We're bidding to supply the region's technical colleges with robot arms for their teaching labs, about 300 a year. It's a seven-axis collaborative arm with torque sensing in every joint, a camera at the wrist and a two-finger gripper, and students will stand right next to it and guide it by hand. The tender is scored mostly on price, so I want the factory cost under 9,000 euros. College technicians must be able to swap a joint with hand tools.

It has to reach at least 800 mm from the shoulder axis to the tool face. Payload, gripper included, is 2 kg at full reach and 4 kg at mid reach, through a six-hour lab day. No joint slower than 60 degrees a second, and base and tool must turn endlessly. The gripper should open at least 75 mm, squeeze with 200 N and keep hold of the part if the power goes. These labs have metal dust about, so its works need to stay clean. The colleges own other tools, so the tool face follows ISO 9409-1-50-4-M6.

The benches give us 24 V and 155 W. No control cabinet, and no cables outside the arm except the leads to its base. They'll drive it by Ethernet, by wireless or with a USB gamepad. The stop button must take the drive off every joint even if the software hangs. The arm may sink then, but no faster than 20 degrees a second. It goes on the colleges' columns, which are 186 mm square with four 6.6 mm holes on a 163 mm square. Keep the foot within 220 mm square, and put the arm's mounting face at least 150 mm above the column, clear of the bench edge. All of it, without the column, should stay under 14 kg so that one technician can lift it.

The designer's answer:

**What the payload asks of shoulder and wrist**

The worst pose is the arm stretched out level. I allow 0.9 kg for the gripper, so 1.1 kg is left for the part. About the shoulder the part makes 1.1 × 9.81 × 1.05 m = 11 Nm and the gripper about 9 Nm. The arm itself adds some 28 Nm by estimate, 48 Nm in all. Reaching full speed in 0.3 s takes about 66 Nm.

With 4 kg at 0.45 m and the gripper pointing down, the load makes 18 Nm, less than the 20 Nm of the stretched case. The wrist bend then becomes critical when the hand is level: 3.1 × 9.81 × 0.310 = 9.4 Nm from the part, 2 Nm from the gripper and about 1 Nm from the wrist, so about 12 Nm.

**A drive in every joint**

Motors in the base would keep the links light. But a belt on a 70 mm pulley would pull 48 / 0.035 = 1.4 kN, and each endless roll joint would need nested shafts. I put a complete actuator in each joint instead. Two sizes cover all seven: four of 92 mm across, rated 32 Nm and 74 Nm peak, and three of 70 mm, rated 13 and 34 Nm. Few different pieces also help the price.

A planetary gear is cheaper, but 5 arc minutes of play is 1.3 mm at the tool. I choose 100:1 strain wave gears. At 80 degrees a second the large motor turns at 1,333 rpm. Its 0.54 Nm gives 0.54 × 100 × 0.7 = 38 Nm, taking 70 per cent efficiency. Holding 48 Nm takes about 0.48 Nm, but lifting it takes 0.69 Nm, so work at full stretch is short-time duty.

**Inside the actuator**

One crossed roller bearing, 70 mm outside in the large size, carries each output. The gear's reaction torque passes through a ring with 24 spokes, 1.3 mm thick and about 4.6 mm wide. At 74 Nm their shear is 74,000 / (27 × 24 × 4.6 × 1.3) = 19 MPa, which strain gauges can read. Even four times that at the windows' edges, 76 MPa, is under the fatigue strength of 7075 aluminium, about 160 MPa. If two 4 mm dowels at 14 mm radius carry the peak output torque alone, they see 210 MPa. The model's ISO 2338 pins are soft and may yield there, so hardened ISO 8734 pins must replace them.

A magnetic reader tells which motor turn the joint is in, and an optical ring on the rotor gives the exact angle. The rotor hub is stainless 303, because a magnetic hub would disturb the output's magnet inside it.

**Stopping without brakes**

A brake in each joint would have to hold 0.48 Nm at the shoulder motor. It would lengthen every joint and add 2,100 brakes a year. The brief lets the arm sink, so the drive boards short the motor windings instead, also without supply. I estimate 15 degrees a second at most.

The stop button, which the outside supply lead must have, cuts the supply. Its second contact removes a permit signal from every drive board, which then cuts its gate drivers and shorts the windings within 20 ms, without its processor. A sinking arm feeds its own supply rail, so cutting the supply alone isn't enough.

**Links that fold past each other**

Each link shell runs from a roll joint to a bend joint, and its neck lies to one side, so neighbouring links pass each other. The shoulder bends 128.9 degrees each way, the elbow 147.8 and the wrist 120.3.

Carbon fibre would be lighter, but six shells an arm means 1,800 lay-ups a year with bonded inserts. The price target decides for sand-cast A356 with a 3.2 mm wall, which also sheds motor heat. One casting serves both halves of the upper arm and another both wrist links, so six shells need four patterns. The cast ends are machined to thin collars under the cover rings. Eight M3 screws hold each side of a large joint; at 74 Nm each bears 74 / (8 × 0.042) = 220 N.

**Endless turning with the cables inside**

A coiled cable would limit the turns, so every actuator has a slip ring in its centre. A 25-way flat cable leads from each to the next board. Eight of its conductors carry the supply at 0.82 A each, 6.56 A together, against 155 W / 24 V = 6.5 A.

The base holds the controller with its wireless module, fuse, breaker and Ethernet and USB connections. Above 31.5 V a 12 ohm resistor takes the braking energy, 31.5² / 12 = 83 W.

**A grip that stays shut**

For 200 N on each pad the cranks need 2 × 200 × 0.057 = 23 Nm. A ball screw would run back under that unless it had a brake. One worm between two bronze sectors drives both fingers instead. Its lead angle is 4.6 degrees, so it locks when friction exceeds tan 4.6° × cos 20° = 0.075. I expect 0.09 to 0.16 in its grease. It would hold a trapped finger too, so the worm needs a hand release that works without power, sealed against dust and within reach while the pads are shut.

A 4:1 spur pair and the 64:1 worm give 256:1. At 0.25 Nm from the motor and 43 per cent efficiency, each pad gets 0.25 × 256 × 0.43 / 2 / 0.057 = 240 N. At a friction of 0.16 the efficiency falls to about 30 per cent, and 200 N takes 23 / (256 × 0.30) = 0.30 Nm of the motor's 0.33 Nm peak. The worm pushes with 1,055 N, and its thrust bearings bear 1,590 N. Worm and sectors run in a closed palm. The legs of the two finger springs stand in 1.1 mm holes that would let dust in, so silicone seals them. Only the round hubs of cranks and sectors pass its end walls, each between two rubber cords.

**Foot and tool face**

Four posts, four panels and a top plate raise the arm above the column. The round mount is bolted on from above. The tool plate has the standard's M6 threads on a 50 mm circle, its 31.5 mm recess, its 6 mm pin hole and its 63 mm outer pilot. Some tools centre on that pilot, so it stands 6.5 mm proud of the housing and the camera's face. M3 screws that clear the tool board would leave 0.05 mm of wall between their heads' holes and the pilot, so eight M2.5 screws hold the plate. At 34 Nm each must clamp with 34 / (8 × 0.15 × 0.032) = 890 N, taking a friction of 0.15. Electrical contacts at the recess's floor could be shorted by a bare metal pilot 6 mm long. They lie 7.5 mm deep instead, where pins 1 mm proud still clear it by 0.5 mm, and the gripper's block reaches down to them.

**How 300 a year are made**

Actuator bodies are turned, and the seats that align gear and motor are ground. Finger members are milled from 7075. The 4,200 cover ring halves a year justify moulds, so they are ABS with 0.55 degrees of draft. The connector panel and camera housing, at 300 each, are printed in nylon powder and need no mould. Gear sets, bearings, motors, slip rings and cameras are bought; several are specials with our lengths and bolt circles.

**Assembly and joint swaps**

The base is built on its floor and bolted to the pedestal. Then shells and tested actuators follow outward, each flat cable being plugged in the open before its shell closes. The tool interface, cover rings and gripper come last. Metal dust would enter the camera through vents or the 0.3 mm gap round its bezel, and pass on to the tool board through the cable's bush. So the camera housing has no vents, and silicone closes the gap and the bush. With no tool on, dust would also reach the tool board through the tool plate's M6 threads, its pin hole and the 0.25 mm gap round the contacts. Film glued to the plate's back closes the holes, and silicone the gap. The gripper's screws go 8 mm into the 9 mm plate and so clear the film; other tools' screws may go no deeper. To swap a joint, a technician prises off the cover ring, removes the radial screws and unplugs the flat cables.

**Check against the brief**

- Reach: met, 905 mm.
- 2 kg at full reach: missed for continuous work. The shoulder needs 48 Nm against 32 rated; short lifts need 66 of its 74 Nm peak. The shoulder needs a larger actuator, rated for 55 Nm in case the arm's estimated 28 Nm is a quarter too low. It adds mass, price, a third size and a fifth casting pattern, as the upper arm's halves then differ.
- 4 kg at mid reach, six hours: to be tested. By estimate the wrist and the shoulder both work at about their ratings; the larger actuator relieves only the shoulder.
- Speed: to be tested under load; rated 80 and 70 degrees a second.
- Endless base and tool: met, as are both other roll joints.
- Gripper: opening met, 85 mm. The 200 N and the hold without power are to be tested. The worm's hand release is missed: a sealed way for a key has still to be worked out, as the shut fingers stand over the worm's upper end and the motor lies under its lower one.
- Metal dust: to be tested at the base, the joints, the camera, the tool face and the gripper. The closed camera housing must shed 3.5 W, so the camera's heat needs a test too.
- Tool face: met, with bolts, recess, pin hole and the 63 mm outer pilot, which takes tool rims up to 6.5 mm deep.
- 24 V and 155 W: to be tested.
- No cabinet or outside cables: met. Ethernet, wireless and USB are built in; driving the arm by them is to be tested.
- Stop and sinking speed: missed for the stop, as its loop has one channel and no safety rating, which must be settled before students work beside the arm. It needs a second channel and a proven rating, for one more circuit in every cable and slip ring. The sinking speed is to be tested. The model below doesn't have the larger shoulder actuator, the worm's hand release, the second stop channel, the drive boards' watchdogs, the bend joints' hard stops or the actuators' hardened dowel pins yet, and can't be released without them.
- Torque sensing and wrist camera: built in, the sensing in all seven joints; hand guiding to be tested.
- Column and foot: met. The foot is 196 mm square against 220, its M6 threads match the column's 163 mm square, and the mount's underside is 150 + 6.35 = 156 mm up against 150.
- Mass: to be weighed. The budget is 11.5 kg; I estimate 12.4 kg with the cast shells, and the larger shoulder actuator adds to that.
- Joint swap with hand tools: to be tested, with the cover latches.
- Cost: not costed; suppliers' prices and our own labour at 300 arms a year must be added up against the 9,000 euros before the bid. Cast shared shells, few actuator sizes and no brakes serve it; the third size for the shoulder and the fifth pattern work against it.

Also open: the shells may let the tool sag 0.5 to 1.8 mm by estimate, and the colleges must say whether their lessons allow that. The bend limits are in software only, so a sinking arm can run past them until its links meet; hard stops must be worked out before release. The gear suppliers must still confirm their ratings. If the software hangs, the arm could crush a hand between its links or against the bench, so each drive board needs a watchdog circuit that shorts the windings when its processor falls silent. The force on a trapped hand must then be measured.

design.py (build123d, millimetres) builds the pieces and their assembly, and ends with product, the parts list, where each made piece names the folder of its shop programs. Part 1 of 3:

FILE: design.py
"""Seven-axis collaborative arm with torque-sensing joints, wrist camera and two-finger gripper."""

import math
from bisect import bisect
from collections import defaultdict
from itertools import accumulate

from build123d import *


# ---------------------------------------------------------------- Axes
AXES = ("base", "shoulder", "upper arm roll", "elbow", "forearm roll", "wrist bend", "tool roll")
LINKS = ("base", "shoulder", "upper arm 1", "upper arm 2", "forearm", "wrist 1", "wrist 2", "tool")
ALONG = (156.4, 128.4, 210.4, 210.4, 208.4, 105.9, 105.9)  # from the axis before, along the upright arm
ASIDE = (0, -5.4, -6.4, -6.4, -6.4, 0, 0)
LIMIT = (None, 128.9, None, 147.8, None, 120.3, None)  # None: endless
POSE = (33.5, 34, 157.5, -134, 55.5, -14, 142)
TOOL_FACE = 64.5
RATIO = 100

# ---------------------------------------------------------------- Fits and threads
TIGHT = 0.003  # on the radius of a ball bearing's pressed seat (k5, K6)
SLIP = 0.02  # on the radius of a small pilot or a bonded seat
PILOT = 0.045  # on the radius of a pilot over 30 across
FINE, TRUE = 0.005, 0.01  # on the radius of the ground seats, under and over 30 across, that keep cup, cam and rotor on the output bearing's axis
RING_FLOAT = 0.15  # the gear ring centres itself within this on the turning cam, and is then screwed tight
SPIGOT = 0.06  # on the radius of the spigots between actuators and links
SEAM = 0.3  # gap at each edge of a cover ring
PITCH = {2: 0.4, 2.5: 0.45, 3: 0.5, 4: 0.7, 5: 0.8, 6: 1}
CLEAR = {2: 2.4, 2.5: 2.9, 3: 3.4, 4: 4.5, 5: 5.5, 6: 6.6}
CAP_HEAD = {2: 3.8, 2.5: 4.5, 3: 5.5, 4: 7, 6: 10}
BUTTON_HEAD = {3: 5.7, 4: 7.6, 6: 10.5}
SUNK_HEAD = 2.24  # ISO 10642, times the thread
# Every screw that goes into metal is fitted with medium thread locker; the cap screws of the actuators are of class 12.9.

# ---------------------------------------------------------------- Actuators
# z = 0 is the middle of the cover ring, +z the output side, +x the way the flat cables leave
RADIAL_Z, RADIAL_GAP = 8, 30  # the radial screws keep this angle from the neck of a link, so that drill and key pass it
COLLAR_END = 3
COLLAR_TOP = 0.5
FLANGE_MOUTH, SEAL_W, SEAL_LIP, SEAL_GRIP = 1, 3, 0.35, 0.12  # lip and rim stand this far into their seats
HOUSING_BACK, CARRIER_FLANGE = -13, 2.5
SHIM_SEAT, SHIM_T = -7.3, 0.9
LAND_R, ROTOR_SEAL_R, ROTOR_SEAL_W = 15.5, 18, 2.5  # the rotor's seal passes over the magnets
GEAR_BACK, SENSOR_BACK, WEB_BACK, WEB_FRONT = -4, 2, 14, 16
SENSOR_FLANGE, SENSOR_WINDOW, SENSOR_WINDOW_Z = 4, 2.5, 8.5
BOLT_SEAT = 22
CUP_BOSS, TUBE_FLANGE = 13.6, 11.5
CUP_DOWELS, FLANGE_DOWELS, DOWEL_PLAY = (0, 180), (30, 210), 0.03  # each pair bears the peak torque alone, at 220 MPa of shear
TUBE_R, TUBE_ROOT, TUBE_BORE, RACE_BORE = 5, 7, 3.2, 7.5
STATOR_FRONT, STATOR_R, ROTOR_R, ROTOR_BORE = -8.6, 25, 15, 11
HUB_R, HUB_BORE, HUB_FACE, CAM_BOLT_R = 12, 6.5, -3, 9.75
REAR_BORE, REAR_SEAT, REAR_W = 7.5, 12, 5  # ball bearing 6802
CAM_SEAT, CAM_BEARING_W = 7.5, 4  # ball bearing 6700-2RS, whose seals keep the grease out of the hub's bore
CODE_RING_W, CODE_RING_R, CODE_TRACK_R, CODE_RING_PITCH = 2.3, 11, 9.5, 0.5
# Beside the steel of the rear bearing, the output's magnet gives its reader 57 mT radially and 39 tangentially (36 to 75 over the gap's tolerance); the reader takes 20 to 80.
MAGNET_BORE, MAGNET_R, MAGNET_W, MAGNET_GAP, READER_R = 4, 6.25, 4, 1.5, 7.3
CARRIER_R, CARRIER_WALL, CARRIER_BOSS = 26.5, 2.5, 14
BOARD_R, BOARD_T, POST_R, POST_H = 26, 1.6, 22.5, 4
PHASE_R, PHASE_ANGLE = 19.5, 120
CAPSULE_R, STEM_R, STEM_HEAD_R, STEM_HEAD, EAR_T = 6.25, 2.9, 4.5, (5, 2), 1.5
STEM_KEY, KEY_PROUD, KEY_PLAY = (2.4, 5.2), 0.8, 0.2  # the slip ring's torque key, which passes through a window of the drive board
TAIL_W, TAIL_T, TAIL_R, TAIL_RISE = 5, 0.2, 1.8, 4.5  # its flexible lead: width, thickness, radius of the bends, and height at which its bow starts
TAIL_PLUG, TAIL_SOCKET, TAIL_SOCKET_X = (4.4, 3.6, 0.7), (5.4, 4.6, 1.2), 8.3
MOTOR_PLUG, SHROUD = (7, 3, 3.7), 0.7  # length and width of the plug and height of its socket; the socket's wall and floor
PLUG_FLOAT, PLUG_SPARE = 0.25, 0.5  # the motor's plug is this free to each side, and this far off the socket's floor
SOCKET_X, SOCKET_H = 4, 3.5
COVER_WALL, COVER_DRAFT, COVER_SPLIT, PRY_NOTCH = 1.5, 0.55, -30, (0.9, 4)
SHUT_OFF, END_RELIEF = 3, 0.7  # lean of the mould's steel on steel, and depth of the relief that it leaves inside a ring's ends
LATCH_Z, LATCH_H, LATCH_ROOM, LATCH_REACH = -2.7, 3, 3.1, 10
# Latch outlines: depth under the cover's wall, and distance from the split. The barbs catch by 0.4, lead in at 27 degrees and hold at 56, with 6 N or more.
TONGUE = ((-0.5, 4), (-0.5, 0.5), (0.1, 0.5), (0.1, -3.2), (0.3, -3.8), (0.85, -3.8), (1.35, -2.8), (1.35, -2.3), (0.9, -2), (0.9, 0.5), (0.9, 4))
CATCH = ((-0.5, 7.5), (-0.5, LATCH_REACH), (2.4, LATCH_REACH), (2.4, 7.5), (2.4, 4), (2.4, 0.3), (1.5, 0.3), (0.95, 1.4), (0.95, 1.95), (1.4, 2.25), (1.4, 4), (1.4, 7.5))
LEAD_SLOT = 4.5


class Actuator:
    """The sizes of one actuator: those given, and those that follow from them."""

    def __init__(self, name, skin, half, gear, cup, bolt, bolt_r, race, race_w, hub_bolt, hub_bolt_r, plate, stack, stator, radial, windows, rated, peak, speed):
        vars(self).update({k: v for k, v in locals().items() if k != "self"})
        self.seat, self.collar = skin - 4, skin - 1.8
        self.head = skin - 2
        self.bore, self.nose = gear + 0.3, gear + 1.5
        self.race_top = WEB_FRONT + race_w + 1.5
        self.front = self.race_top + plate
        self.stator_back = STATOR_FRONT - stator
        self.motor_mid = STATOR_FRONT - stator / 2
        self.back = self.stator_back - 1 - CARRIER_WALL
        self.rear_bearing = self.back + 0.5
        self.shaft_end = self.back - 1.8
        self.board = self.back - POST_H
        self.magnet = self.board + MAGNET_GAP
        self.cup_dowel, self.flange_dowel = 2 * hub_bolt + 2, 2 * hub_bolt


LARGE = Actuator("Large", skin=46, half=14, gear=35, cup=25.4, bolt=3, bolt_r=31, race=21, race_w=12, hub_bolt=4, hub_bolt_r=14, plate=4, stack=14, stator=22.8, radial=8, windows=24, rated=32, peak=74, speed=80)
SMALL = Actuator("Small", skin=35, half=13, gear=25, cup=17.8, bolt=2.5, bolt_r=22, race=16, race_w=10, hub_bolt=3, hub_bolt_r=11, plate=3.5, stack=8, stator=16.4, radial=6, windows=16, rated=13, peak=34, speed=70)
SIZES = (LARGE,) * 4 + (SMALL,) * 3

# ---------------------------------------------------------------- Link shells
# The roll axis is z; the neck lies at +x and ends in a cup about x. Rows: inner x, inner z, outer x, outer z, half width.
SHOULDER_ROWS = ((-46, 39, 46, 31, 46), (-24, 41, 47, 39, 45), (2, 50, 48, 54, 39), (11, 68, 49, 78, 38), (15, 80, 53, 110, 41), (15, 82, 54, 150, 45), (14, 82, 46, 175, 46))
UPPER_ARM_ROWS = ((-46, 52, 46, 48, 46), (-9, 85, 45, 80, 39), (6, 116, 45, 117, 36), (14, 146, 45, 155, 38), (15, 162, 49, 196, 41), (14, 164, 49, 236, 45), (13, 164, 43, 257, 46))
FOREARM_ROWS = ((-35, 55, 35, 49, 35), (-9, 84, 40, 85, 33), (4, 113, 44, 120, 33), (22, 149, 47, 156, 36), (19, 162, 51, 197, 40), (15, 162, 49, 234, 45), (13, 162, 39, 255, 46))
WRIST_ROWS = ((-35, 41, 35, 32, 35), (-20, 43, 38, 44, 35), (7, 45, 42, 56, 30), (14, 57, 46, 75, 30), (18, 68, 53, 97, 32), (19, 70, 54, 123, 35), (18, 71, 44, 142, 35))
# Rows, roll actuator, bend actuator, and the axis that gives the length
SHOULDER, UPPER_ARM, FOREARM, WRIST = (SHOULDER_ROWS, LARGE, LARGE, 1), (UPPER_ARM_ROWS, LARGE, LARGE, 3), (FOREARM_ROWS, SMALL, LARGE, 4), (WRIST_ROWS, SMALL, SMALL, 5)
SHELL_SECTIONS = 48
SHELL_WALL, SEAT_DEPTH = 3.2, 12
QUARTER = 4 * (math.sqrt(2) - 1) / 3  # handle of a quarter ellipse

# ---------------------------------------------------------------- Stand and base
PEDESTAL_W, PEDESTAL_H = 186, 150
POST_W, PANEL_T, PANEL_SCREWS = 19.05, 1.9, (55, 101, 123)
POST_AT = PEDESTAL_W / 2 - PANEL_T - POST_W / 2
PLATE_W, PLATE_T = 196, 6.35
MOUNT_R, MOUNT_T, MOUNT_H, MOUNT_BOLT_R = 80, 10, 20, 62
MOUNT_COUNTERBORE, MOUNT_BREAK = 11, 0.4  # the mouths of the spare holes lie open to the hand, and are broken
MOUNT_BOLTS, MOUNT_SPARES = (75, 135, 255, 315), (15, 45, 105, 165, 195, 225, 285, 345)
BASE_Z = PEDESTAL_H + PLATE_T + MOUNT_H
FLOOR_T, FLOOR_LIP, FLOOR_BOLT_R, FLOOR_DISH, FLOOR_WEB = 13, 3, 35, 28, 5
BAND_TOP, BAND_BORE = 40, 44.3
CONTROLLER_R, CONTROLLER_POST_R, CONTROLLER_POST_H = 39, 24, 40  # its plugs stand at the window's sill
CONTROLLER_Z = FLOOR_WEB + CONTROLLER_POST_H
POD_Z, POD_W, POD_H, POD_FACE, POD_WALL, POD_SCREW = 90, 56, 92, 60, 2.5, 40
WINDOW_W, WINDOW_H = 48, 68
DUMP_L, DUMP_H, DUMP_FOOT, DUMP_SCREW = 30, 11, 2, (7.15, 7.95)  # braking resistor
AERIAL, AERIAL_AT = (9, 30, 0.4), (52.5, 10)  # its size, and its y and height in the connector panel
ETHERNET_AT, USB_AT, POWER_AT, SWITCH_AT, LIGHT_AT, PORT_EAR = (0, 22), (0, 5), (-10, -20), (12, -20), (0, -6), 14

# ---------------------------------------------------------------- Tool interface and camera; z from axis 7's frame
LEDGE_BACK, LEDGE_FRONT, LEDGE_BORE, INTERFACE_BORE = 38, 45, 21, 31.5
TOOL_PLATE_R, TOOL_PLATE_T, TOOL_SCREW_R = 33, 9, 28.2
TOOL_BOLT_R, TOOL_PILOT, TOOL_PILOT_H, TOOL_RECESS, TOOL_DOWEL = 25, 31.5, 6, 6.2, 6  # ISO 9409-1-50-4-M6
TOOL_RIM, TOOL_RIM_H = 63, 6.5  # its outer pilot, and how far that stands proud of the housing and the camera's face
TOOL_BOARD_R, TOOL_BOARD_FLAT, TOOL_POST_R = 26.5, 14.5, 23.3
CONTACT_X, CONTACT_D, CONTACT_DEPTH = -11, 7, 7.5  # so deep under the tool face that a bare pilot can't short the pins
SIDE_Z, CAMERA_SCREWS, BUTTONS, CAMERA_PORT_Z, CAMERA_PORT = 50.2, (45, 135), (225, 315), 49.3, 8
CAMERA_ROOT, CAMERA_EAVE, CAMERA_FACE, CAMERA_WALL = 37, 47, 58, 2
CAMERA_PLAN = ((25, 20, 3), (47, 42, 8), (43, 68, 14))  # x, y and corner radius
CAMERA_CROWN = ((24, 21, 3), (38, 36, 8), (33, 53, 12))
CAMERA_RIDGE = ((19, 22, 3), (23, 28, 4), (20, 37, 5))
BEZEL_T, BEZEL_SCREW, VISION_Y, VISION_SCREW = 1.52, (35, 43), 56.4, 32
LENSES = ((-25, 7), (-11, 5), (0, 7), (25, 7))  # x and diameter
VISION_T, PROCESSOR, PROCESSOR_Y, PROCESSOR_SCREW = 6.5, (44, 20), -6, 18

# ---------------------------------------------------------------- Gripper; z from the tool face, fingers drawn fully open
GRIPPER_R, COUPLING_T, CASING_TOP, CASING_BORE = 37.5, 8, 47.5, 34.5
CASING_SIDE = ((38, 26.6), (30, 33, 8.2), (29, 42), (19, CASING_TOP))  # y, z and corner radius
CASING_SCREW, CASING_SCREW_SEAT = (20, 24), 26
CASING_PILOT_R, CASING_PILOT_H, CASING_DOWEL, CASING_DOWEL_DEPTH = 36, 3, (4.5, -32), 5
FEED_EAR, FEED_EAR_Z = 8, 4.5  # the ear of the contact block in the coupling
PALM_OUTLINE = ((34, CASING_TOP, 0), (43.5, 55, 5), (23, 81, 9))  # x, z and corner radius
PALM_W, PALM_SLOT_TOP, PALM_SCREW, PALM_DOWEL = 30, 72, (19.5, 11.6), 12
CRANK_PIVOT, KNUCKLE, TIP_OUTER, INNER_PIVOT = Vector(30.6, 54.9), Vector(62.1, 51.1), Vector(67.8, 98.3), Vector(12.7, 61.4)
TIP_INNER = INNER_PIVOT + TIP_OUTER - CRANK_PIVOT
OPENING, CRANK_NOW, CRANK_SHUT, CURL = 85, 21.5, 45.8, 24.6
MEMBER_W, SLOT_W, OUTER_W, FORK_W, EYE_R, PIVOT_D = 16, 16.4, 26, 39, 5.8, 4
FORK_EYE_R, HEEL, HEEL_PIN = 6.2, 12, (2.6, 9)
OVERRUN, HORN_FLAT = 0.7, (11, 17)  # at 86 of opening a horn on each crank lands flat in the palm, this far from the pivot
BUSH_D, BUSH_L, BUSH_GRIP = 5.5, 4, 0.04
CRANK_PIN_D, CRANK_BUSH_D = 6, 8  # the full grip puts 1570 N on the hardened pin: under 220 MPa in bending, and 35 MPa on sector and bushes
DRUM_R, DRUM_BLEND, GEAR_ROOM_W = 7.2, 3.3, 16.1  # the round hubs of crank and sector shut the gear room at every opening
END_WALL, END_WALL_Z = (26, 30.3), 62.5  # the gear room's wall over each hub
WIPER_D, WIPER_L, WIPER_R, WIPER_ANGLE = 2.62, 25, 8.2, 108  # two cords wipe each hub, squeezed by 12 per cent
WIPER_HOLE, WIPER_GROOVE, WIPER_FLOOR = 2.6, 3.1, CRANK_PIVOT.Y - WIPER_R - WIPER_D / 2
PAD_W, PAD_L, PAD_START = 22, 37.5, 6.5
PAD_T = round(TIP_INNER.X - EYE_R - OPENING / 2, 1)
WORM_MODULE, WORM_PITCH_R, WORM_FROM, WORM_TO = 0.8, 5, 48, 62  # one worm for both sectors
WORM_LEAD, LEAD_ANGLE = math.pi * WORM_MODULE, math.degrees(math.atan(WORM_MODULE / 2 / WORM_PITCH_R))
SECTOR_TEETH, SECTOR_SPAN, SECTOR_W, SECTOR_TAIL, SECTOR_PIN, SECTOR_LASH = 64, 11, 7.5, 5.5, 13, 0.16
SECTOR_PITCH_R = WORM_MODULE * SECTOR_TEETH / 2
SECTOR_RIM = SECTOR_PITCH_R + 1.5 * WORM_MODULE
SPUR_MODULE, PINION_TEETH, WHEEL_TEETH, SPUR_Z, SPUR_W, SPUR_LASH = 0.3, 18, 72, 29, 3.5, 0.03
MOTOR_X = SPUR_MODULE * (PINION_TEETH + WHEEL_TEETH) / 2
MOTOR_SHAFT_R = 2.5  # the motor's shaft keeps its full size up to the pinion, so that the teeth bear across their width
SPINDLE_R, SPINDLE_FLAT = 1.5, 1  # the flat drives the pinion, retaining compound keeps it on
WHEEL_BORE, WHEEL_HUB_R, WHEEL_HUB_H, WHEEL_PIN_Z = 7.5, 6, 10.2, 8
WHEEL_RECESS, WHEEL_WEB = (6.5, 4), (8.5, 5.8)  # radius and height: the wheel is dished over the lower thrust bearing
FRAME_R, FRAME_Z, FRAME_T, FRAME_SCREW, MOTOR_BOLT_R = 26.5, 23.5, 5, (-2, 20.5), 8
WORM_SEAT, WORM_JOURNAL, WORM_BEARING_W = 9, 4, 4  # a ball bearing 684 at each end, free along the axis
THRUST_BORE, THRUST_D, THRUST_H, THRUST_WASHER = 6, 12, 4.5, 1.3  # a thrust ball bearing F6-12M at each end: 1055 N at most, closing or opening, of the 1590 that it bears
THRUST_SHIM, THRUST_RECESS = (9.1, 15, 0.3), 0.8  # DIN 988, its thickness picked for an end play under 0.06
THRUST_FLOOR = FRAME_Z + FRAME_T - THRUST_RECESS
WORM_FOOT = THRUST_FLOOR + THRUST_SHIM[2] - WORM_BEARING_W
GRIPPER_POST, GRIPPER_POST_H = (-18, 14), 8
SPRING_R, SPRING_WIRE, SPRING_POCKET, SPRING_GROOVE, SPRING_LEG, SPRING_HOLE = 5, 0.9, 4.5, 2.2, 270, 1.1

# ---------------------------------------------------------------- Sockets and their nets
DRIVE_SOCKET_X, GAUGE_SOCKET_X, PHASE_PITCH = 13.5, 19, 2.3
CONTROLLER_SOCKET_X, CONTROLLER_PLUGS = -26, {"power": (-9, 28), "light": (10, 29), "USB": (4, 19), "Ethernet": (8, 6), "resistor": (16.5, 27), "aerial": (27, 5)}
TOOL_SOCKET_X, CAMERA_SOCKET, BUTTON_PLUGS = 8.5, (0, 15), ((-8, -10), (0, -10))
GRIPPER_PLUGS = {"motor": (-13.9, -8.6), "Hall": (-11.6, 13.5)}
MOTOR_PLUG_PEGS, PEG_HOLE = ((0, -7.18), (5, -7.18)), 1.7  # Molex Nano-Fit, three ways
FLAT_CABLE = ("+24V",) * 8 + ("GND",) * 4 + ("VISION_TX_P", "VISION_TX_N", "GND", "VISION_RX_P", "VISION_RX_N", "GND", "CONTROL_TX_P", "CONTROL_TX_N", "GND", "CONTROL_RX_P", "CONTROL_RX_N", "GND", "PERMIT")
CAMERA_CABLE = ("+3V3",) * 3 + ("GND", "VISION_TX_P", "VISION_TX_N", "VISION_RX_P", "VISION_RX_N", "GND", "GND")
CORE_AMPS = {"+24V": 0.82, "+3V3": 0.72, "GND": 0.82}  # of a flat cable's conductor, for each mm of its pitch
PHASES, GAUGE_NETS, USB_NETS = ("U", "V", "W"), ("+3V3", "GAUGE_P", "GAUGE_N", "GND"), ("VBUS", "USB_N", "USB_P", "GND")
ETHERNET_NETS = ("PANEL_TX_P", "PANEL_TX_N", "PANEL_RX_P", "PANEL_RX_N", "+3V3")
GRIPPER_BUS, HALL_NETS = ("+24V", "GND", "RS485_A", "RS485_B"), ("+3V3", "HALL1", "HALL2", "HALL3", "GND")
# Each link's flat cable: its free length, then its folds (x, z) in the shell. Unfolded, it reaches 55 or more past the shell's mouth, to be plugged in the open.
FLAT_WAYS = ((160, (34, 37), (6, 45), (36, 54), (22, 63), (38, 72), (27, 82), (36.1, 95)),
             (215, (33, 42), (-6, 60), (33, 78), (22, 115), (30, 165)),
             (220, (32, 37), (-6, 56), (33, 76), (24, 115), (35.1, 175)),
             (220, (27, 36), (-10, 54), (27, 72), (24, 110), (35, 150), (30, 185)),
             (122, (26, 34), (8, 41), (31, 48), (20, 55), (35, 62), (26, 69), (35.1, 78)),
             (118, (27, 36), (10, 43), (32, 49), (21, 55), (36, 62), (25, 68), (39, 74), (34, 86)))

UP, DOWN = (Align.CENTER, Align.CENTER, Align.MIN), (Align.CENTER, Align.CENTER, Align.MAX)
FLIP = Rot(180, 0, 0)


# ================================================================ Sketches and features
def polar(r, angle):
    return r * math.cos(math.radians(angle)), r * math.sin(math.radians(angle))


def around(count, start=0):
    return [start + 360 * k / count for k in range(count)]


def on_face(r, z, angles, back=False):
    """Places on a bolt circle; their z points out of the face."""
    return [Pos(*polar(r, a), z) * Rot(180 * back, 0, 0) for a in angles]


def on_rim(r, z, angles):
    """Places round a cylinder; their z points outward."""
    return [Rot(0, 0, a) * Pos(r, 0, z) * Rot(0, 90, 0) for a in angles]


def corners(x, y, z, back=False):
    return [Pos(i * x, j * y, z) * Rot(180 * back, 0, 0) for i in (1, -1) for j in (1, -1)]


def radial_angles(s):
    return [side + RADIAL_GAP + (180 - 2 * RADIAL_GAP) * k / (s.radial / 2 - 1) for side in around(2) for k in range(s.radial // 2)]


def half_section(*points):
    """The sketch of a turned piece: (r, z), or (r, z, chamfer)."""
    out = []
    for k, p in enumerate(points):
        here = Vector(*p[:2])
        out += [here + (Vector(*points[j % len(points)][:2]) - here).normalized() * p[2] for j in (k - 1, k + 1)] if len(p) > 2 else [here]
    return Plane.XZ * Face(Wire.make_polygon(out))


def ring_section(r0, r1, z0, z1):
    return half_section((r0, z0), (r1, z0), (r1, z1), (r0, z1))


def outline(*points):
    """A flat sketch through (x, y), or (x, y, corner radius)."""
    face = Face(Wire.make_polygon([Vector(*p[:2]) for p in points]))
    for x, y, radius in (p for p in points if len(p) > 2 and p[2]):
        face = face.fillet_2d(radius, [face.vertices().sort_by_distance((x, y, 0))[0]])
    return face if face.normal_at().Z > 0 else -face


def both_sides(points):
    return outline(*points, *((-p[0], *p[1:]) for p in reversed(points)))


def slot(end, radius):
    """Two eyes and the bar between them, from the origin to end."""
    end = Vector(end)
    along = end.normalized() * radius
    aside = Vector(-along.Y, along.X)
    return Face(Wire([Edge.make_line(-aside, end - aside), Edge.make_three_point_arc(end - aside, end + along, end + aside), Edge.make_line(end + aside, aside), Edge.make_three_point_arc(aside, -along, -aside)]))


def bore(places, *profile):
    """Cuts a turned hole of (r, z) at each place."""
    tool = Solid.revolve(half_section((0, profile[0][1]), *profile, *([(0, profile[-1][1])] if profile[-1][0] else [])), 360, Axis.Z)
    add([at * tool for at in places], mode=Mode.SUBTRACT)


def drilled(places, d, depth):
    bore(places, (d / 2, 0), (d / 2, -depth))


def tapped(places, d, depth):
    """A blind thread, with the core hole two pitches deeper and the drill's point."""
    core, floor = (d - PITCH[d]) / 2, depth + 2 * PITCH[d]
    bore(places, (d / 2, 0), (d / 2, -depth), (core, -depth), (core, -floor), (0, -floor - 0.6 * core))


def reamed(places, d, depth, deeper=0.7):
    """A blind hole for a dowel, with the drill's hole and point under it."""
    core, floor = round(d - 0.2, 1) / 2, depth + deeper
    bore(places, *dict.fromkeys([(d / 2, 0), (d / 2, -depth), (core, -depth), (core, -floor), (0, -floor - 0.6 * core)]))


def countersunk(places, d, depth):
    head, hole = SUNK_HEAD * d / 2, CLEAR[d] / 2
    bore(places, (head + 0.5, 0.5), (hole, hole - head), (hole, -depth))


def counterbored(places, d, wide, seat, depth):
    bore(places, (wide / 2, 0), (wide / 2, -seat), (CLEAR[d] / 2, -seat), (CLEAR[d] / 2, -depth))


def gear_outline(module, teeth, backlash):
    """Involute teeth of 20 degrees, with a gap on +x."""
    pitch, pressure = module * teeth / 2, math.radians(20)
    base, root, tip = pitch * math.cos(pressure), pitch - 1.25 * module, pitch + module
    involute = lambda a: math.tan(a) - a
    half = lambda r: math.degrees((math.pi * module / 2 - backlash) / (2 * pitch) + involute(pressure) - involute(math.acos(min(base / r, 1))))
    radii, edges = [root + (tip - root) * k / 4 for k in range(5)], []
    for middle in around(teeth, 180 / teeth):
        rise, fall = [polar(r, middle - half(r)) for r in radii], [polar(r, middle + half(r)) for r in reversed(radii)]
        edges += [Edge.make_spline([Vector(p) for p in rise]), Edge.make_line(rise[-1], fall[0]), Edge.make_spline([Vector(p) for p in fall]), Edge.make_line(fall[-1], polar(root, middle + 360 / teeth - half(root)))]
    return Face(Wire(edges))


# ================================================================ Standard parts
def hex_socket(d, top, depth):
    extrude(Pos(0, 0, top) * outline(*(polar(d / math.sqrt(3), a) for a in around(6))), -depth, mode=Mode.SUBTRACT)


def make_cap_screw(d, length):
    with BuildPart() as screw:
        revolve(half_section((0, -length), (d / 2, -length, 0.12 * d), (d / 2, 0), (CAP_HEAD[d] / 2, 0), (CAP_HEAD[d] / 2, d, 0.1 * d), (0, d)), Axis.Z)
        hex_socket({2: 1.5, 2.5: 2, 3: 2.5, 4: 3, 6: 5}[d], d, 0.55 * d)
    return screw.part


def make_sunk_screw(d, length):
    with BuildPart() as screw:
        revolve(half_section((0, -length), (d / 2, -length, 0.1 * d), (d / 2, (1 - SUNK_HEAD) * d / 2), (SUNK_HEAD * d / 2, 0), (0, 0)), Axis.Z)
        hex_socket({2.5: 1.5, 3: 2, 4: 2.5, 6: 4}[d], 0, 0.44 * d)
    return screw.part


def make_button_screw(d, length):
    head, high = BUTTON_HEAD[d] / 2, 0.55 * d
    with BuildPart() as screw:
        revolve(half_section((0, -length), (d / 2, -length, 0.12 * d), (d / 2, 0), (head, 0), (head, 0.15 * high), (0.9 * head, 0.4 * high), (0.68 * head, 0.75 * high), (0.44 * head, high), (0, high)), Axis.Z)
        hex_socket({3: 2, 4: 2.5, 6: 4}[d], high, 0.6 * high)
    return screw.part


def make_dowel(d, length):
    with BuildPart() as pin:
        revolve(half_section((0, 0), (d / 2, 0, 0.1 * d), (d / 2, length, 0.1 * d), (0, length)), Axis.Z)
    return pin.part


def make_ring(inside, outside, width):
    """A bearing ring, encoder ring or bush, by its diameters."""
    with BuildPart() as ring:
        revolve(ring_section(inside / 2, outside / 2, 0, width), Axis.Z)
    return ring.part


def make_retaining_ring():
    with BuildPart() as ring:
        revolve(ring_section(REAR_SEAT - 0.9, REAR_SEAT + 0.5, 0, 0.55), Axis.Z, 335)
    return ring.part


def make_heat_insert():
    with BuildPart() as insert:
        revolve(ring_section(1.5, 2, -4, 0), Axis.Z)
    return insert.part


def make_standoff(d, high):
    with BuildPart() as standoff:
        with BuildSketch():
            RegularPolygon(d / 2 + 1, 6, major_radius=False)
        extrude(amount=high)
        Cylinder(d / 2, 4.5, align=DOWN)
        drilled([Pos(0, 0, high)], d, 6)
    return standoff.part


# ================================================================ Stand and base
def make_pedestal_post():
    with BuildPart() as post:
        Box(POST_W, POST_W, PEDESTAL_H, align=UP)
        tapped([Pos(0, 0, PEDESTAL_H)], 6, 12)
        tapped([FLIP], 6, 12)
        drilled([at for z in PANEL_SCREWS for at in on_rim(POST_W / 2, z, [270]) + on_rim(POST_W / 2, PEDESTAL_H - z, [0])], 4, POST_W)
    return post.part


def make_pedestal_panel():
    with BuildPart() as panel:
        with BuildSketch():
            Rectangle(PEDESTAL_W - 2 * PANEL_T, PEDESTAL_H, align=(Align.CENTER, Align.MIN))
            with Locations([(x, y) for x in (-POST_AT, POST_AT) for y in PANEL_SCREWS]):
                Circle(CLEAR[4] / 2, mode=Mode.SUBTRACT)
            with Locations((-55, 64), (55, 64)):
                SlotOverall(28, 4, mode=Mode.SUBTRACT)
        extrude(amount=PANEL_T)
    return panel.part


def make_top_plate():
    with BuildPart() as plate:
        with BuildSketch():
            RectangleRounded(PLATE_W, PLATE_W, 3)
        extrude(amount=PLATE_T)
        countersunk(corners(POST_AT, POST_AT, PLATE_T), 6, PLATE_T)
        drilled(on_face(MOUNT_BOLT_R, PLATE_T, MOUNT_BOLTS), 6, PLATE_T)
    return plate.part


def mount_section():
    return half_section((20, 0, 0.5), (MOUNT_R, 0, 0.5), (MOUNT_R, MOUNT_T, 3), (BAND_BORE - 0.2, MOUNT_T), (BAND_BORE - 0.2, MOUNT_H, 0.8), (20, MOUNT_H, 0.5))


def make_base_mount():
    with BuildPart() as mount:
        revolve(mount_section(), Axis.Z)
        drilled(on_face(MOUNT_BOLT_R, MOUNT_T, MOUNT_BOLTS), CLEAR[6], MOUNT_T)
        counterbored(on_face(MOUNT_BOLT_R, MOUNT_T, MOUNT_SPARES), 6, MOUNT_COUNTERBORE, 6, MOUNT_T)
        rims = mount.edges().filter_by(GeomType.CIRCLE).filter_by_position(Axis.Z, MOUNT_T - 0.1, MOUNT_T + 0.1)
        chamfer([rim for rim in rims if math.isclose(2 * rim.radius, MOUNT_COUNTERBORE)], MOUNT_BREAK)
        counterbored(on_face(FLOOR_BOLT_R, 0, around(4), back=True), 6, MOUNT_COUNTERBORE, 10, MOUNT_H)
    return mount.part


def floor_section():
    seat = LARGE.seat - SPIGOT
    return half_section((0, 0), (BAND_BORE - 0.2, 0, 0.5), (BAND_BORE - 0.2, FLOOR_LIP), (seat, FLOOR_LIP), (seat, FLOOR_T, 0.6), (FLOOR_DISH, FLOOR_T, 0.5), (FLOOR_DISH, FLOOR_WEB), (0, FLOOR_WEB))


def dump_screws(z):
    return [Pos(side * DUMP_SCREW[0], side * DUMP_SCREW[1], z) for side in (1, -1)]


def make_braking_resistor():
    with BuildPart() as resistor:
        Box(19, 20.5, DUMP_FOOT, align=UP)
        Box(19, DUMP_H, DUMP_H, align=UP)
        with Locations((0, 0, DUMP_H / 2)):
            Cylinder(2, DUMP_L, rotation=(0, 90, 0))
        drilled(dump_screws(DUMP_FOOT), CLEAR[2], DUMP_FOOT)
    return resistor.part


def make_base_floor():
    with BuildPart() as floor:
        revolve(floor_section(), Axis.Z)
        drilled(on_face(FLOOR_BOLT_R, FLOOR_T, around(4)), 6, FLOOR_T)
        drilled(on_face(CONTROLLER_POST_R, FLOOR_WEB, around(4, 45)), 3, FLOOR_WEB)
        drilled(dump_screws(FLOOR_WEB), 2, FLOOR_WEB)
        tapped(on_rim(LARGE.seat, RADIAL_Z, radial_angles(LARGE)), 3, 6)
    return floor.part


def base_section():
    s, seam, top = LARGE, ALONG[0] - LARGE.half, ALONG[0] - COLLAR_END
    return half_section((s.seat, FLOOR_LIP, 0.5), (s.collar, FLOOR_LIP, 0.3), (s.collar, BAND_TOP), (s.skin, BAND_TOP, 0.3), (s.skin, seam, 0.3), (s.collar, seam), (s.collar, top, 0.3), (s.seat, top, 0.5))


def pod_screws(y):
    return [at for z in (-POD_SCREW, POD_SCREW) for at in on_rim(y, POD_Z + z, [90])]


def make_base_housing():
    with BuildPart() as housing:
        revolve(base_section(), Axis.Z)
        with BuildSketch(Plane.XZ):
            with Locations((0, POD_Z)):
                RectangleRounded(WINDOW_W, WINDOW_H, 7)
        extrude(amount=-POD_FACE, mode=Mode.SUBTRACT)
        for z in (RADIAL_Z, ALONG[0] - RADIAL_Z):
            countersunk(on_rim(LARGE.head, z, radial_angles(LARGE)), 3, 3)
        drilled(pod_screws(LARGE.skin), 3, 5)
    return housing.part


def band_section():
    return half_section((BAND_BORE, MOUNT_T - MOUNT_H, 0.4), (LARGE.skin, MOUNT_T - MOUNT_H, 0.3), (LARGE.skin, BAND_TOP - 0.1, 0.3), (BAND_BORE, BAND_TOP - 0.1, 0.4))


def make_base_band():
    with BuildPart() as band:
        revolve(band_section(), Axis.Z)
    return band.part


def on_panel(x, z, depth=0):
    """A place on the connector panel's face, its z outward and its y upward."""
    return Plane((x, POD_FACE - depth, POD_Z + z), (-1, 0, 0), (0, 1, 0)).location


def port_screws():
    return [on_panel(x + ear, z) for x, z in (ETHERNET_AT, USB_AT) for ear in (-PORT_EAR, PORT_EAR)]


def make_connector_panel():
    with BuildPart() as pod:
        with BuildSketch(on_panel(0, 0)):
            RectangleRounded(POD_W, POD_H, 9)
        extrude(amount=-22)
        fillet(pod.faces().sort_by(Axis.Y)[-1].edges(), 3)
        with BuildSketch(on_panel(0, 0, POD_WALL)):
            RectangleRounded(WINDOW_W + 1, WINDOW_H, 6)
        extrude(amount=-30, mode=Mode.SUBTRACT)
        Cylinder(LARGE.skin, ALONG[0], align=UP, mode=Mode.SUBTRACT)
        for at, size in ((ETHERNET_AT, (15, 13)), (USB_AT, (14, 7)), (SWITCH_AT, (12.9, 19.2))):
            with Locations(on_panel(*at)):
                Box(*size, POD_WALL, align=DOWN, mode=Mode.SUBTRACT)
        drilled([on_panel(*POWER_AT)], 16.3, POD_WALL)
        drilled([on_panel(*LIGHT_AT)], 5.2, POD_WALL)
        drilled(port_screws(), CLEAR[3], POD_WALL)
        counterbored(pod_screws(POD_FACE), 3, 6.4, 10, 15)
    return pod.part


def make_port(wide, high, mouth):
    """A panel-mount data socket with two tapped ears, its face on z = 0."""
    with BuildPart() as port:
        with BuildSketch():
            SlotCenterToCenter(2 * PORT_EAR, 8)
        extrude(amount=-6)
        Box(wide, high, 20, align=DOWN)
        Box(*mouth, 12, align=DOWN, mode=Mode.SUBTRACT)
        drilled(on_face(PORT_EAR, 0, (0, 180)), 3, 6)
    return port.part


def make_power_socket():
    with BuildPart() as socket:
        revolve(half_section((0, -14), (6, -14), (6, -9), (8, -9), (8, 0), (10, 0), (10, 3, 0.5), (6, 3), (6, 13, 0.5), (4.2, 13), (4.2, 4), (0, 4)), Axis.Z)
        with PolarLocations(2.4, 4, 45):
            Cylinder(0.6, 11, align=UP)
    return socket.part


def make_power_socket_nut():
    with BuildPart() as nut:
        with BuildSketch():
            RegularPolygon(9.5, 6, major_radius=False)
            Circle(8, mode=Mode.SUBTRACT)
        extrude(amount=3)
    return nut.part


def make_power_switch():
    with BuildPart() as switch:
        Box(21, 15, 2, align=UP)
        Box(19, 12.7, 11, align=DOWN)
        Box(7.8, 4.8, 17.1, align=DOWN)
        extrude(Plane.XZ * outline((-8.3, 2), (8.3, 2), (8.3, 5.1), (-8.3, 3.1)), 5, both=True)
    return switch.part


def make_status_light():
    with BuildPart() as led:
        Cylinder(2.5, 8.6, align=UP)
        fillet(led.edges().sort_by(Axis.Z)[-1], 2.4)
        Cylinder(2.9, 1, align=UP)
        Box(3, 0.5, 4, align=DOWN)
    return led.part


def make_aerial():
    with BuildPart() as aerial:
        Box(*AERIAL, align=UP)
    return aerial.part


def make_controller_board():
    with BuildPart() as board:
        Cylinder(CONTROLLER_R, BOARD_T, align=UP)
        drilled(on_face(CONTROLLER_POST_R, BOARD_T, around(4, 45)), 3.2, BOARD_T)
    return board.part


# ================================================================ Link shells
def faired(rows):
    """Fine steps along the smooth curve that the rows steer."""
    mix = lambda *terms: tuple(sum(w * row[i] for w, row in terms) for i in range(5))
    for _ in range(6):
        middles = [mix((0.5, a), (0.5, b)) for a, b in zip(rows, rows[1:])]
        eased = [mix((0.25, a), (0.5, row), (0.25, b)) for a, row, b in zip(middles, rows[1:], middles[1:])]
        rows = [rows[0], *(row for pair in zip(middles, [*eased, rows[-1]]) for row in pair)]
    return rows


def even_ovals(rows, count):
    """Ovals at even steps along the rows: middle, the way to the inner point, and the way to the side."""
    run = [0, *accumulate(math.hypot(0.25, math.dist(a[:4], b[:4])) ** 0.5 for a, b in zip(rows, rows[1:]))]
    for k in range(count):
        s = run[-1] * k / (count - 1)
        i = min(bisect(run, s), len(rows) - 1)
        x0, z0, x1, z1, half = (a + (b - a) * (s - run[i - 1]) / (run[i] - run[i - 1]) for a, b in zip(rows[i - 1], rows[i]))
        yield Vector(x0 + x1, 0, z0 + z1) / 2, Vector(x0 - x1, 0, z0 - z1) / 2, Vector(0, half, 0)


def oval_loft(rows):
    sections = []
    for middle, across, aside in even_ovals(rows, SHELL_SECTIONS):
        ends = [across, aside, -across, -aside, across]
        sections.append(Wire([Edge.make_bezier(middle + a, middle + a + b * QUARTER, middle + b + a * QUARTER, middle + b) for a, b in zip(ends, ends[1:])]))
    return Solid.make_loft(sections)


def inner_loft(rows, wall):
    """The same loft, one wall further in; it ends flat within the seats."""
    rings = [[middle + across * x + aside * y for x, y in (polar(1, a) for a in around(24))] for middle, across, aside in even_ovals(rows, 4 * SHELL_SECTIONS)]
    flat_end = lambda ring: (ring, ring, [p + (ring[6] - ring[18]).cross(ring[0] - ring[12]) for p in ring])
    sections = []
    for before, ring, after in [flat_end(rings[0]), *zip(rings[4::4], rings[5::4], rings[6:-3:4]), flat_end(rings[-1])]:
        points = [p + (after[k] - before[k]).cross(ring[(k + 1) % 24] - ring[k - 1]).normalized() * -wall for k, p in enumerate(ring)]
        sections.append(Wire([Edge.make_spline((points + points[:1])[k:k + 7], parameters=list(range(7))) for k in range(0, 24, 6)]))
    return Solid.make_loft(sections)


def shell_skin(rows, roll, bend, axis):
    length, seam = ALONG[axis], ASIDE[axis] + bend.half
    tube = [(-roll.skin, roll.half + z, roll.skin, roll.half + z, roll.skin) for z in (0, 5, 12)]
    cup = [(seam + near, length - bend.skin, seam + far, length + bend.skin, bend.skin) for near, far in ((4, 15), (2, 7), (0, 0))]
    return faired([*tube, *rows, *cup])


def shell_ends(roll, bend, axis):
    """The two actuators of a shell and their frames, whose z points into the shell."""
    return (roll, Pos()), (bend, Pos(ASIDE[axis], 0, ALONG[axis]) * Rot(0, 90, 0))


def shell_room(skin):
    return inner_loft(skin[64:-80], SHELL_WALL)


def make_shell(rows, roll, bend, axis):
    """A hollow link from a roll actuator to a bend actuator. A collar at each end takes the radial screws under the cover ring."""
    skin = shell_skin(rows, roll, bend, axis)
    with BuildPart() as shell:
        add(oval_loft(skin))
        add(shell_room(skin), mode=Mode.SUBTRACT)
        for s, end in shell_ends(roll, bend, axis):
            revolve(end * half_section((0, COLLAR_END), (s.collar, COLLAR_END, 0.3), (s.collar, s.half), (0, s.half)), Axis(end))
            bore([end], (s.seat + 0.5, COLLAR_END), (s.seat, COLLAR_END + 0.5), (s.seat, s.half + SEAT_DEPTH))
            countersunk([end * at for at in on_rim(s.head, RADIAL_Z, radial_angles(s))], 3, 3)
    return shell.part


def make_shoulder_shell():
    return make_shell(*SHOULDER)


def make_upper_arm_shell():
    return make_shell(*UPPER_ARM)


def make_forearm_shell():
    return make_shell(*FOREARM)


def make_wrist_shell():
    return make_shell(*WRIST)


def cover_walls(s):
    """Outer and inner wall of a cover ring as (r, z), drafted; the core meets the cavity under the latches."""
    end, slope, inside = s.half - SEAM, math.tan(math.radians(COVER_DRAFT)), s.skin - COVER_WALL
    return [(s.skin + slope * end, -end), (s.skin - slope * end, end)], [(inside + slope * (end - LATCH_Z), end), (inside, LATCH_Z), (inside + slope * (end + LATCH_Z), -end)]


def cover_relief(s):
    """A tapered bar across the split, up to the latches. It leans the inner edge of both ends, which the mould's parting follows."""
    edge, x = SEAM - s.half, s.skin - COVER_WALL + END_RELIEF
    with BuildPart() as bar:
        extrude(Pos(0, 0, edge) * both_sides(((x, -7), (x, 1), (x - 2, 7))), LATCH_Z - edge, taper=SHUT_OFF)
    return bar.part


def make_cover(s):
    """Half a cover ring. The tongue at one end snaps between the other half's wall and its catch; a blade in the notch parts them.
    The latches lie in pockets of the actuator's collar: upside down they stand 2.2 proud, and the ring won't close."""
    outer, inner = cover_walls(s)
    lean, inside = 2 * s.half * math.tan(math.radians(COVER_DRAFT)), s.skin - COVER_WALL
    with BuildPart() as cover:
        revolve(half_section(*outer, *inner), Axis.Z)
        wide, low = PRY_NOTCH[0], s.half - PRY_NOTCH[1]
        extrude(Plane.YZ * outline((-60, -s.half), (0.02, -s.half), (0.02 + lean, s.half), (-60, s.half)), 60, both=True, mode=Mode.SUBTRACT)
        extrude(Plane.YZ * outline((0, low), (wide, low), (wide + lean, s.half), (0, s.half)), 60, mode=Mode.SUBTRACT)
        add(cover_relief(s), mode=Mode.SUBTRACT)
        for latch, start, turn in ((TONGUE, 0, 1), (CATCH, 180, -1)):
            extrude(Pos(0, 0, LATCH_Z) * outline(*(polar(inside - depth, start + turn * math.degrees(along / inside)) for depth, along in latch)), LATCH_H)
    return cover.part


# ================================================================ Actuator
def housing_section(s, spare=0):
    """spare: the stock that is left for grinding the seats of the output bearing and the motor carrier."""
    seat, collar, lip, race = s.seat - SPIGOT, s.skin - COVER_WALL - 0.05, WEB_FRONT + 2, s.gear + TRUE - spare
    return half_section((s.nose - spare, HOUSING_BACK, 0.3 + spare), (seat, HOUSING_BACK, 0.4), (seat, -COLLAR_END), (collar, -COLLAR_END), (collar, COLLAR_TOP), (s.nose, COLLAR_TOP), (s.nose, lip, 0.6), (race, lip, 0.3 + spare),
                        (race, WEB_FRONT), (s.cup + 1.2, WEB_FRONT), (s.cup + 1.2, WEB_BACK), (s.bore, WEB_BACK), (s.bore, SHIM_SEAT, 0.3), (s.nose - spare, SHIM_SEAT))


def lead_slot(s, reach, z0, z1):
    """The way of the torque sensor's lead past the gear ring. Silicone shuts it against the grease once the lead is in"""
    extrude(Pos(0, 0, z0) * outline((s.gear - 1, -LEAD_SLOT / 2), (reach, -LEAD_SLOT / 2, 2.2), (reach, LEAD_SLOT / 2, 2.2), (s.gear - 1, LEAD_SLOT / 2)), z1 - z0, mode=Mode.SUBTRACT)


def make_housing(s):
    floor = s.skin - COVER_WALL - LATCH_ROOM  # of the pockets for the cover's latches
    with BuildPart() as housing:
        revolve(housing_section(s), Axis.Z)
        lead_slot(s, s.gear + 4.7, HOUSING_BACK, COLLAR_TOP - 1)
        with BuildSketch(Plane.XY.offset(-COLLAR_END)) as pockets:
            Circle(s.skin)
            Circle(floor, mode=Mode.SUBTRACT)
            Rectangle(2 * math.sqrt(floor ** 2 - LATCH_REACH ** 2), 3 * s.skin, rotation=COVER_SPLIT, mode=Mode.SUBTRACT)
            fillet(pockets.vertices().sort_by_distance((0, 0, 0))[:4], 8)
        extrude(amount=COLLAR_TOP + COLLAR_END, mode=Mode.SUBTRACT)
        drilled(on_rim(s.seat, -RADIAL_Z, radial_angles(s)), 3, s.seat - s.gear)
        drilled(on_face(s.bolt_r, WEB_FRONT, around(6)), CLEAR[s.bolt], WEB_FRONT - WEB_BACK)
        tapped(on_face(s.gear + 3.7, HOUSING_BACK, around(4, 45), back=True), 2, 4.5)
    return housing.part


def flange_section(s):
    seat, skirt, waist, seal = s.seat - SPIGOT, s.gear + 2, s.gear + 3.5, s.gear + 4.5
    return half_section((seal, FLANGE_MOUTH, 0.4), (s.collar, FLANGE_MOUTH, 0.3), (s.collar, COLLAR_END), (seat, COLLAR_END), (seat, s.half, 0.8), (waist, s.half), (waist, s.front, 3), (CAPSULE_R + 0.05, s.front, 0.3),
                        (CAPSULE_R + 0.05, s.race_top), (s.race + PILOT, s.race_top), (s.race + PILOT, s.race_top - 1, 0.3), (skirt, s.race_top - 1), (skirt, FLANGE_MOUTH + SEAL_W), (seal, FLANGE_MOUTH + SEAL_W))


def make_output_flange(s):
    with BuildPart() as flange:
        revolve(flange_section(s), Axis.Z)
        drilled(on_rim(s.seat, RADIAL_Z, radial_angles(s)), 3, s.seat - s.gear)
        countersunk(on_face(s.hub_bolt_r, s.front, around(6)), s.hub_bolt, s.plate)
        drilled(on_face(s.hub_bolt_r, s.front, FLANGE_DOWELS), s.hub_bolt + DOWEL_PLAY, s.plate)
        drilled(on_face(ear_y(s), s.front, (90, 270)), 2, s.plate + 1)
    return flange.part


def ear_y(s):
    return s.race + 3


def sensor_section(s):
    inside, cage, low, high = s.cup + 1, s.cup + 2.3, SENSOR_BACK + SENSOR_FLANGE, WEB_BACK - SENSOR_FLANGE
    return half_section((inside, SENSOR_BACK, 0.3), (s.gear, SENSOR_BACK, 0.3), (s.gear, low), (cage, low), (cage, high), (s.bore - PILOT, high), (s.bore - PILOT, WEB_BACK, 0.5), (inside, WEB_BACK, 0.3))


def lead_notch(s, z, high):
    extrude(Pos(s.gear, 0, z) * Face(Wire.make_circle(2.5)), high, mode=Mode.SUBTRACT)

def make_torque_sensor(s):
    """Two flanges with a cage of thin spokes between them, which carries all the gear's reaction torque."""
    with BuildPart() as sensor:
        revolve(sensor_section(s), Axis.Z)
        drilled(on_face(s.bolt_r, WEB_BACK, around(6)), s.bolt, SENSOR_FLANGE)
        drilled(on_face(s.bolt_r, SENSOR_BACK, around(6, 30), back=True), s.bolt, SENSOR_FLANGE)
        drilled(on_rim(s.cup + 2.5, SENSOR_WINDOW_Z, around(s.windows, 180 / s.windows)), SENSOR_WINDOW, 2.5)
        lead_notch(s, SENSOR_BACK, SENSOR_FLANGE)
    return sensor.part


def make_strain_gauge(s):
    """One bridge of four shear gauges, each on a spoke and a quarter turn apart, so that side load and the cam's oval cancel. A flexible strip joins them to the solder tab."""
    cage, low = s.cup + 2.3, SENSOR_BACK + SENSOR_FLANGE
    with BuildPart() as gauge:
        revolve(Rot(0, 0, -90) * ring_section(cage, cage + 0.2, low + 0.2, low + 1.2), Axis.Z, 270)
        for angle in around(4):
            revolve(Rot(0, 0, angle - math.degrees(2 / cage)) * ring_section(cage, cage + 0.2, low + 0.2, low + 3.7), Axis.Z, math.degrees(4 / cage))
        with Locations((cage + 0.1, 0, low + 2)):
            Box(s.gear - cage - 0.5, 4.4, 0.8, align=(Align.MIN, Align.CENTER, Align.MIN))
    return gauge.part


def tube_seats(spare=0):
    """Radius, start and end of the ground seats for the cam's bearing, and for cup and output bearing."""
    return [(TUBE_R + TIGHT + spare, SENSOR_BACK - CAM_BEARING_W, SENSOR_BACK), (RACE_BORE - FINE + spare, CUP_BOSS, WEB_FRONT + 5)]


def tube_section(s, spare=0):
    (journal, start, _), (pilot, _, top) = tube_seats(spare)
    flange, inside, shoulder = s.hub_bolt_r + s.hub_bolt, CAPSULE_R + 0.05, s.magnet + MAGNET_W
    return half_section((TUBE_BORE, s.magnet), (MAGNET_BORE - SLIP, s.magnet, 0.3), (MAGNET_BORE - SLIP, shoulder), (TUBE_R - SLIP, shoulder, 0.3),
                        (TUBE_R - SLIP, start), (journal, start + 0.3), (journal, SENSOR_BACK), (TUBE_R + 0.6, SENSOR_BACK), (TUBE_R + 0.6, SENSOR_BACK + 0.3),
                        (TUBE_ROOT, SENSOR_BACK + 0.3), (TUBE_ROOT, TUBE_FLANGE), (flange, TUBE_FLANGE, 0.3), (flange, CUP_BOSS, 0.3), (pilot, CUP_BOSS), (pilot, top, 0.3 + spare), (inside, top, 0.3), (inside, CUP_BOSS), (TUBE_BORE, CUP_BOSS))


def make_centre_tube(s):
    """Clamps the flexible cup, bears the cam, shields the slip ring and carries the output angle to the board."""
    with BuildPart() as tube:
        revolve(tube_section(s), Axis.Z)
        drilled(on_face(s.hub_bolt_r, CUP_BOSS, around(6, 30)), CLEAR[s.hub_bolt], CUP_BOSS - TUBE_FLANGE)
        drilled(on_face(s.hub_bolt_r, CUP_BOSS, CUP_DOWELS), s.hub_bolt + DOWEL_PLAY, CUP_BOSS - TUBE_FLANGE)
    return tube.part


def hub_seats(s, spare=0):
    """Radius, start and end of the ground seats for the rear bearing, the seal's lip and the cam."""
    return [(REAR_BORE - FINE + spare, s.rear_bearing + 1, s.rear_bearing + REAR_W), (LAND_R + spare, SHIM_SEAT - SHIM_T, GEAR_BACK - 0.3), (HUB_R - FINE + spare, GEAR_BACK - 0.3, HUB_FACE)]


def hub_section(s, spare=0):
    (journal, start, shoulder), (land, low, high), (pilot, _, _) = hub_seats(s, spare)
    stop, heel, thread = s.motor_mid + s.stack / 2 + 1, s.motor_mid - s.stack / 2 - 1, REAR_BORE - SLIP
    return half_section((HUB_BORE, s.shaft_end), (thread, s.shaft_end, 0.3), (thread, start), (journal, start + 0.3), (journal, shoulder), (REAR_BORE + 1.2, shoulder), (REAR_BORE + 1.2, heel),
                        (ROTOR_BORE - SLIP, heel, 0.4), (ROTOR_BORE - SLIP, stop), (HUB_R, stop), (HUB_R, low), (land, low, 1 + spare), (land, high), (pilot, high), (pilot, HUB_FACE, 0.3 + spare),
                        (CAM_SEAT - 0.6, HUB_FACE), (CAM_SEAT - 0.6, heel + 2), (HUB_BORE, heel + 2))


def make_rotor_hub(s):
    with BuildPart() as hub:
        revolve(hub_section(s), Axis.Z)
        tapped(on_face(CAM_BOLT_R, HUB_FACE, around(4)), 2, 4)
    return hub.part


def carrier_section(s, spare=0):
    """The turned blank of the motor carrier, solid where posts and bearing boss are milled."""
    mouth, flange, spigot, ring = SHIM_SEAT - SHIM_T, HOUSING_BACK - CARRIER_FLANGE, s.nose - TRUE + spare, s.rear_bearing
    stop, boss, stator, seat = s.motor_mid - s.stack / 2, ring + REAR_W + 0.7, STATOR_R + PILOT, REAR_SEAT - TIGHT
    throat = [(s.gear, mouth), (s.gear, HOUSING_BACK), (stator, HOUSING_BACK, 0.3)] if s.gear > STATOR_R else [(stator, mouth, 0.3)]
    return half_section((seat, s.board), (CARRIER_R, s.board), (CARRIER_R, flange), (s.seat - 0.2, flange, 0.3), (s.seat - 0.2, HOUSING_BACK), (spigot, HOUSING_BACK), (spigot, mouth, 0.3 + spare), *throat,
                        (stator, stop), (STATOR_R - 1, stop), (STATOR_R - 1, boss), (REAR_SEAT - 1, boss), (REAR_SEAT - 1, ring + REAR_W), (seat, ring + REAR_W),
                        (seat, ring), (REAR_SEAT + 0.5, ring), (REAR_SEAT + 0.5, ring - 0.6), (seat, ring - 0.6))


def make_motor_carrier(s):
    posts = on_face(POST_R, s.board, around(3, 60), back=True)
    with BuildPart() as carrier:
        revolve(carrier_section(s), Axis.Z)
        revolve(ring_section(CARRIER_BOSS, STATOR_R - 1, s.back + CARRIER_WALL, s.motor_mid), Axis.Z, mode=Mode.SUBTRACT)
        revolve(half_section((0, s.board), (s.seat, s.board), (s.seat, s.back), (CARRIER_BOSS, s.back), (CARRIER_BOSS, s.back - 1.3), (0, s.back - 1.3)), Axis.Z, mode=Mode.SUBTRACT)
        with Locations(posts):
            Cylinder(2.5, POST_H, align=DOWN)
        drilled(posts, 2, POST_H + CARRIER_WALL)
        drilled(on_face(PHASE_R, s.back, [PHASE_ANGLE], back=True), 8, CARRIER_WALL)
        drilled(on_face(s.gear + 3.7, HOUSING_BACK, around(4, 45)), CLEAR[2], CARRIER_FLANGE)
        edge = max(s.gear - 2.5, CARRIER_R + 0.1)
        extrude(Pos(0, 0, SHIM_SEAT) * outline((edge, -LEAD_SLOT / 2, 2.2), (s.skin, -LEAD_SLOT / 2), (s.skin, LEAD_SLOT / 2), (edge, LEAD_SLOT / 2, 2.2)), HOUSING_BACK - CARRIER_FLANGE - SHIM_SEAT, mode=Mode.SUBTRACT)
    return carrier.part


def shim_section(s):
    back, top = SHIM_SEAT - SHIM_T, SHIM_SEAT + ROTOR_SEAL_W + 0.3
    return half_section((LAND_R + 0.5, back), (s.nose - PILOT, back), (s.nose - PILOT, SHIM_SEAT, 0.3), (ROTOR_SEAL_R + 1.2, SHIM_SEAT), (ROTOR_SEAL_R + 1.2, top), (ROTOR_SEAL_R, top, 0.3), (ROTOR_SEAL_R, SHIM_SEAT), (LAND_R + 0.5, SHIM_SEAT))


def make_shim(s):
    """The wall between gear and motor. It carries the rotor's lip seal, which keeps the grease in the gear."""
    with BuildPart() as shim:
        revolve(shim_section(s), Axis.Z)
        drilled([Pos(s.nose, 0, SHIM_SEAT)], 6, SHIM_T)
    return shim.part


def make_drive_board():
    with BuildPart() as board:
        Cylinder(BOARD_R, BOARD_T, align=UP)
        drilled(on_face(POST_R, BOARD_T, around(3, 60)), 2.2, BOARD_T)
        with BuildSketch():
            RectangleRounded(*(size + 2 * KEY_PLAY for size in STEM_KEY), 0.5)
        extrude(amount=BOARD_T, mode=Mode.SUBTRACT)
    return board.part


def make_outer_race(s):
    with BuildPart() as race:
        revolve(half_section((s.race + 0.3, WEB_FRONT), (s.gear, WEB_FRONT, 0.4), (s.gear, WEB_FRONT + s.race_w, 0.3), (s.race + 0.3, WEB_FRONT + s.race_w)), Axis.Z)
        counterbored(on_face(s.bolt_r, WEB_FRONT + s.race_w, around(6)), s.bolt, CAP_HEAD[s.bolt] + 0.3, WEB_FRONT + s.race_w - BOLT_SEAT, s.race_w)
    return race.part


def make_inner_race(s):
    with BuildPart() as race:
        revolve(half_section((RACE_BORE, WEB_FRONT, 0.3), (s.race + 0.25, WEB_FRONT), (s.race + 0.25, WEB_FRONT + s.race_w), (s.race, WEB_FRONT + s.race_w), (s.race, s.race_top, 0.4), (RACE_BORE, s.race_top)), Axis.Z)
        drilled(on_face(s.hub_bolt_r, s.race_top, around(12)), s.hub_bolt, s.race_top - WEB_FRONT)
    return race.part


def make_circular_spline(s):
    with BuildPart() as ring:
        revolve(ring_section(s.cup + 0.4, s.gear, GEAR_BACK, SENSOR_BACK), Axis.Z)
        revolve(ring_section(s.cup + 0.4, s.cup + 1 - RING_FLOAT, SENSOR_BACK, SENSOR_BACK + 1.5), Axis.Z)
        drilled(on_face(s.bolt_r, SENSOR_BACK, around(6, 30)), CLEAR[s.bolt], SENSOR_BACK - GEAR_BACK)
        lead_notch(s, GEAR_BACK, SENSOR_BACK - GEAR_BACK)
    return ring.part
